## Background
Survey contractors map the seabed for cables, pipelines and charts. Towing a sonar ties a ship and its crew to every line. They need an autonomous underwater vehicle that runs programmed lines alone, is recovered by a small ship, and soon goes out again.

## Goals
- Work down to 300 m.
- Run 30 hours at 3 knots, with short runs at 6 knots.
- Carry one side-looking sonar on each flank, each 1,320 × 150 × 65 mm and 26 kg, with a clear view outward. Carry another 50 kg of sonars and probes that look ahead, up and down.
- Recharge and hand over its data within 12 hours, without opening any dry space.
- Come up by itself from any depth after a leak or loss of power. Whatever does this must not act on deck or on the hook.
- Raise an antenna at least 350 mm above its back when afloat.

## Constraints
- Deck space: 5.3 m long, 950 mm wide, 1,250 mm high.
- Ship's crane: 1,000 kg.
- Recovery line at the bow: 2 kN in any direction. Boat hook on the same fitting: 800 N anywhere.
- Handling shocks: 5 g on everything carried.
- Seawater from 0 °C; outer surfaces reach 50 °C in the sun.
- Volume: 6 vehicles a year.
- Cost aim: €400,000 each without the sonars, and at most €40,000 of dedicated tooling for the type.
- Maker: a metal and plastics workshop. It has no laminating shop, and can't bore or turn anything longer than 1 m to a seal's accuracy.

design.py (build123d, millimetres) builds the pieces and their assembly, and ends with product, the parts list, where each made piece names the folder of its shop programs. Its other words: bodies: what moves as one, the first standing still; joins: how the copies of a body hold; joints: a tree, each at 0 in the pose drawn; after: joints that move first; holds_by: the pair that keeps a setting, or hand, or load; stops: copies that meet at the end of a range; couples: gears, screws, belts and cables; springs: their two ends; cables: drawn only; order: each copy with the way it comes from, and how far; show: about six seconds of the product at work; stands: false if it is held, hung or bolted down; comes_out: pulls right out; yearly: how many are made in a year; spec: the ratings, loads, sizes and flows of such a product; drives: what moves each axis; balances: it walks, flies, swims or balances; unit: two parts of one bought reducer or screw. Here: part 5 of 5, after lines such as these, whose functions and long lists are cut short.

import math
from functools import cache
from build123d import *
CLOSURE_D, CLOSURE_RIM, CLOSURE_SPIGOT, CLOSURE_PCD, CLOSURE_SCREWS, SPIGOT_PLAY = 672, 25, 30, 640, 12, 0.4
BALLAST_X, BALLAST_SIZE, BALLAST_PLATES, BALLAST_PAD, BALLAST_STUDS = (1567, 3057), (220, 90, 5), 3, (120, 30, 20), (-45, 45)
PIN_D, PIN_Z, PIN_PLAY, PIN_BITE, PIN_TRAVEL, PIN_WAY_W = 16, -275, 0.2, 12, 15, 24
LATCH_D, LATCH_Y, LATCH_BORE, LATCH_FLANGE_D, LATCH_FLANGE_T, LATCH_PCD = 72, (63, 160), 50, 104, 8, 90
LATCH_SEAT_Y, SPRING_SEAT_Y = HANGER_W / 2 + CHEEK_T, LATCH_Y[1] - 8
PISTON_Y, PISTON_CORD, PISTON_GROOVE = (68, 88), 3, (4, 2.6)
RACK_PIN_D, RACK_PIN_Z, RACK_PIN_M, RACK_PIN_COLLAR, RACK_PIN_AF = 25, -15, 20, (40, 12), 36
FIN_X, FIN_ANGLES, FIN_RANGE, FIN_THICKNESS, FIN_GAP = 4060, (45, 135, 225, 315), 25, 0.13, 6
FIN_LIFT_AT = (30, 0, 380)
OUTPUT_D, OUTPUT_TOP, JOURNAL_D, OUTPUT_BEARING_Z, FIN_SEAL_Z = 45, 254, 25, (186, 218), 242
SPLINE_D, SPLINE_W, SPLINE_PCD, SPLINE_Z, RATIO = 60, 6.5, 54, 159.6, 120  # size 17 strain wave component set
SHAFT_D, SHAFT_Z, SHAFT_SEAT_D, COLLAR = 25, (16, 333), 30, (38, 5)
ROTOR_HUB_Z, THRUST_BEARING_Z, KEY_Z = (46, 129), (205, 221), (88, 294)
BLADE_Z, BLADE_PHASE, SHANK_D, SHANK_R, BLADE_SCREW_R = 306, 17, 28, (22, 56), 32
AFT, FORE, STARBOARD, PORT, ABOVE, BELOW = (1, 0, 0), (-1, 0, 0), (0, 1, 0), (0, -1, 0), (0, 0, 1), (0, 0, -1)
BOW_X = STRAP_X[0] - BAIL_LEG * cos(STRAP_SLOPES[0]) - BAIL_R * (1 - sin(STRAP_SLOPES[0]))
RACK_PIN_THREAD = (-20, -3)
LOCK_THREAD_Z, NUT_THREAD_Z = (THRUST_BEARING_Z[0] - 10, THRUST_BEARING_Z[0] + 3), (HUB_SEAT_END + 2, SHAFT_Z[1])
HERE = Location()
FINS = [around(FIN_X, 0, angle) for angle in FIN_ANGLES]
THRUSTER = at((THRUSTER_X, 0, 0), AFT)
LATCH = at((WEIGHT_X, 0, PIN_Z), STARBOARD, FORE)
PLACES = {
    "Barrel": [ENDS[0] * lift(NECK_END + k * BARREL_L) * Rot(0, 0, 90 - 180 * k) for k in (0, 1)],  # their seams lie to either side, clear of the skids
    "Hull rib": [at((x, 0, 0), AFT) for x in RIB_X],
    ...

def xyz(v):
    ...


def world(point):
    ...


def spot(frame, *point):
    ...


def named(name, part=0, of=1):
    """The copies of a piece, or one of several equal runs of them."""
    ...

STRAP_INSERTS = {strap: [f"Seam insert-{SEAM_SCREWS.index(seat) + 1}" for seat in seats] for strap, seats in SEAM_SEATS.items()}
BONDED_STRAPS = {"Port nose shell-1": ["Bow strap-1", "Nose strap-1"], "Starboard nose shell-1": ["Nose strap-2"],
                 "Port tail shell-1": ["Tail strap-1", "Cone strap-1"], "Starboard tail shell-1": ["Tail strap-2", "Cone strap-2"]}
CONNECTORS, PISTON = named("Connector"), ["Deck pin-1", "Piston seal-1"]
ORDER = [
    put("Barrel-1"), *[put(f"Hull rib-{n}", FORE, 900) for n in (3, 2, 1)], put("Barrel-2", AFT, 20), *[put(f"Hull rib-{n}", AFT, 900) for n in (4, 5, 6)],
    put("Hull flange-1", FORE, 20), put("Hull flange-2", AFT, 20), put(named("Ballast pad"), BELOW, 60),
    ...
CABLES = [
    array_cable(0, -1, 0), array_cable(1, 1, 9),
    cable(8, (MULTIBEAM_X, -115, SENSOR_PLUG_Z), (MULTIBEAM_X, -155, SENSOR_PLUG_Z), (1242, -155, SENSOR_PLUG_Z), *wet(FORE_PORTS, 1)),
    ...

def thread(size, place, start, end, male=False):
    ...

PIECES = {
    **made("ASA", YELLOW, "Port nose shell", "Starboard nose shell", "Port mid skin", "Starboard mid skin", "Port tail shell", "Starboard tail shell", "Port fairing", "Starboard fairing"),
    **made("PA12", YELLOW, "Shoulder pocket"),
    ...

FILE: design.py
PIECES["Propeller shaft"]["threads"] = [thread(SHAFT_SEAT_D, HERE, *LOCK_THREAD_Z, True), thread(16, HERE, *NUT_THREAD_Z, True)]
PIECES["Rack pin"]["threads"] = [thread(RACK_PIN_M, HERE, *RACK_PIN_THREAD, True)]
PIECES["Closure"]["threads"] = [thread(RACK_PIN_M, Pos(0, RACK_PIN_Z, CLOSURE_SPIGOT), 0, -22)]
PIECES["Ballast pad"]["threads"] = [thread(8, Pos(x, 0), 0, BALLAST_PAD[2]) for x in BALLAST_STUDS]


def fin_parts(k, *names):
    return [copy for name in names for copy in named(name, k, 4)]


def pairs(first, second, how):
    """Joins each copy of the first piece to the copy of the second that it belongs to."""
    first, second = named(first), named(second)
    return [[copy, second[k * len(second) // len(first)], how] for k, copy in enumerate(first)]


def fin_joint(name, k, **more):
    return {"name": name, "type": "hinge", "on": "hull", "moves": name, "at": world(spot(FINS[k], 0, 0, OUTPUT_BEARING_Z[1])), "axis": xyz(Plane(FINS[k]).z_dir), **more}


def steer(*angles):
    return {f"fin {k + 1}": angle for k, angle in enumerate(angles)}


product = {
    "name": "Autonomous survey submarine, 730 x 4770",
    "yearly": 6,
    "pieces": PIECES,
    "balances": True,
    "stands": False,  # it floats, or hangs from its lifting plates
    "bodies": {
        "hull": ["Barrel-1"],
        "propeller": [copy for name in ("Propeller shaft", "Rotor hub", "Main rotor", "Fore bearing inner", "Thrust bearing inner", "Lock nut", "Shaft seal", "Shaft circlip", "Rotor key", "Propeller key",
                                        "Propeller hub", "Propeller washer", "Propeller nut", "Blade", "Blade screw") for copy in named(name)] + named("Button anode", 1, 2) + named("Button screw", 1, 2),
        **{f"fin {k + 1}": fin_parts(k, "Output shaft", "Output bearing inner", "Output spacer", "Output circlip", "Friction shim", "Flexspline", "Cup ring", "Cup screw", "Encoder rod", "Encoder magnet", "Stock dowel", "Fin stock", "Stock screw", "Fin", "Fin screw") for k in range(4)},
        **{f"fin rotor {k + 1}": fin_parts(k, "Rotor shaft", "Fin rotor", "Rotor bearing inner", "Rotor spacer", "Rotor circlip", "Wave generator", "Generator set screw", "Generator circlip") for k in range(4)},
        "drop weight": ["Drop weight-1"],
        "deck pin": PISTON,
    },
    "joins": [
        # Arc welds
        ["Barrel-1", "Barrel-2", "weld"], *pairs("Hull rib", "Barrel", "weld"), *pairs("Hull flange", "Barrel", "weld"), *pairs("Ballast pad", "Barrel", "weld"),
        *[[copy, "Nose frame-1", "weld"] for copy in ("Frame foot-1", "Yoke-1")], *pairs("Sonar stand", "Yoke", "weld"), *pairs("Stem socket", "Yoke", "weld"), *pairs("Rack end", "Battery tray", "weld"),
        *[[copy, "Tail frame-1", "weld"] for copy in ("Frame foot-2", "Fin bulkhead-1", "Mast stand-1", "Magnet hanger-1")],
        *pairs("Pin cheek", "Magnet hanger", "weld"), *pairs("Bail strap", "Bail", "weld"), *pairs("Bail stem", "Bail", "weld"),
        ["Shoulder pocket-1", "Port nose shell-1", "glue"], *[[strap, shell, "glue"] for shell, straps in BONDED_STRAPS.items() for strap in straps],
        *[[insert, strap, "press"] for strap, inserts in STRAP_INSERTS.items() for insert in inserts],
        *pairs("Fin stator", "Motor case", "glue"), *pairs("Fin rotor", "Rotor shaft", "glue"), *pairs("Encoder rod", "Output shaft", "glue"), *pairs("Encoder magnet", "Encoder rod", "glue"),
        *pairs("Main stator", "Thruster can", "glue"), *pairs("Main rotor", "Rotor hub", "glue"), *pairs("Flank foam", "Lower tail foam", "glue"),
        *pairs("Output bearing inner", "Output shaft", "press"), *pairs("Output bearing outer", "Gear case", "glue"), *pairs("Fin seal", "Gear case", "press"),
        *pairs("Rotor bearing inner", "Rotor shaft", "press"), *pairs("Rotor bearing outer", "Motor case", "glue"),
        *pairs("Mount dowel", "Gear case", "press"), *pairs("Stock dowel", "Output shaft", "press"),
        *pairs("Flange dowel", "Hull flange", "press"), *pairs("Foot dowel", "Closure", "press"), *[[dowel, "Closure-2", "press"] for dowel in named("Rack dowel")],
        *pairs("Fore bearing inner", "Propeller shaft", "press"), *pairs("Thrust bearing inner", "Propeller shaft", "press"), *pairs("Shaft seal", "Propeller shaft", "press"), *pairs("Seal seat", "Seal carrier", "press"),
        *pairs("Output circlip", "Output shaft", "snap"), *pairs("Rotor circlip", "Rotor shaft", "snap"), *pairs("Generator circlip", "Rotor shaft", "snap"), *pairs("Shaft circlip", "Propeller shaft", "snap"),
        *pairs("Grommet", "Rack deck", "snap"),
    ],
    "joints": [
        {"name": "propeller", "type": "hinge", "on": "hull", "moves": "propeller", "at": world(spot(THRUSTER, 0, 0, THRUST_BEARING_Z[1])), "axis": AFT},
        *[fin_joint(f"fin {k + 1}", k, range=[-FIN_RANGE, FIN_RANGE]) for k in range(4)],
        *[fin_joint(f"fin rotor {k + 1}", k) for k in range(4)],
        {"name": "deck pin", "type": "slide", "on": "hull", "moves": "deck pin", "at": world(spot(LATCH, 0, 0, LATCH_Y[0])), "axis": STARBOARD, "range": [0, PIN_TRAVEL], "holds_by": "load"},
        {"name": "release", "type": "slide", "on": "hull", "moves": "drop weight", "at": world(PLACES["Drop weight"][0].position), "axis": BELOW, "range": [0, 130],
         "after": {"deck pin": PIN_TRAVEL}, "comes_out": True, "holds_by": ["Release magnet-1", "Drop weight-1"]},
    ],
    "stops": [{"joint": "deck pin", "at": 0, "between": ["Deck pin-1", "Latch cap-1"]}, {"joint": "deck pin", "at": PIN_TRAVEL, "between": ["Deck pin-1", "Latch body-1"]}],
    "springs": [{"copy": "Latch spring-1", "from": ["deck pin", world(spot(LATCH, 0, 0, PISTON_Y[1]))], "to": ["hull", world(spot(LATCH, 0, 0, SPRING_SEAT_Y))]}],
    "couples": [{"follows": f"fin rotor {n}", "drive": f"fin {n}", "ratio": -RATIO, "between": [f"Wave generator-{n}", f"Flexspline-{n}"], "unit": True} for n in range(1, 5)],
    "drives": [
        {"joint": "propeller", "by": ["Main stator-1", "Main rotor-1"], "rated": 27, "peak": 40, "speed": 4200, "brake": False},
        *[{"joint": f"fin {n}", "by": [f"Fin stator-{n}", f"Fin rotor-{n}"], "rated": 24, "peak": 54, "speed": 40, "brake": False} for n in range(1, 5)],
    ],
    "cables": CABLES,
    "order": ORDER,
    "show": [
        {"move": {"propeller": 360}, "seconds": 1, "steady": True},
        {"move": {"propeller": 900, **steer(22, 22, -22, -22)}, "seconds": 1.2, "steady": True},
        {"move": {"propeller": 1440, **steer(-22, -22, 22, 22)}, "seconds": 1.2, "steady": True},
        {"move": {"propeller": 1980, **steer(22, -22, -22, 22)}, "seconds": 1.2, "steady": True},
        {"move": {"propeller": 2520, **steer(-22, 22, 22, -22)}, "seconds": 1.2, "steady": True},
        {"move": {"propeller": 2880, **steer(0, 0, 0, 0)}, "seconds": 0.8, "steady": True},
    ],
    "spec": {
        "grams": 850000, "size": [4770, 830, 1120], "volts": 48, "watts": 3000, "run_hours": 30,
        # Lift of a fin and thrust at 6 knots, and a snatch of the recovery line
        "loads": [{"on": "Fin-1", "newtons": 375, "way": xyz(Plane(FINS[0]).y_dir), "at": world(spot(FINS[0], *FIN_LIFT_AT))},
                  {"on": "Propeller hub-1", "newtons": 480, "way": FORE, "at": world(spot(THRUSTER, 0, 0, BLADE_Z))},
                  {"on": "Bail-1", "newtons": 2000, "way": ABOVE, "at": world((BOW_X, 0, 0))}],
    },
}
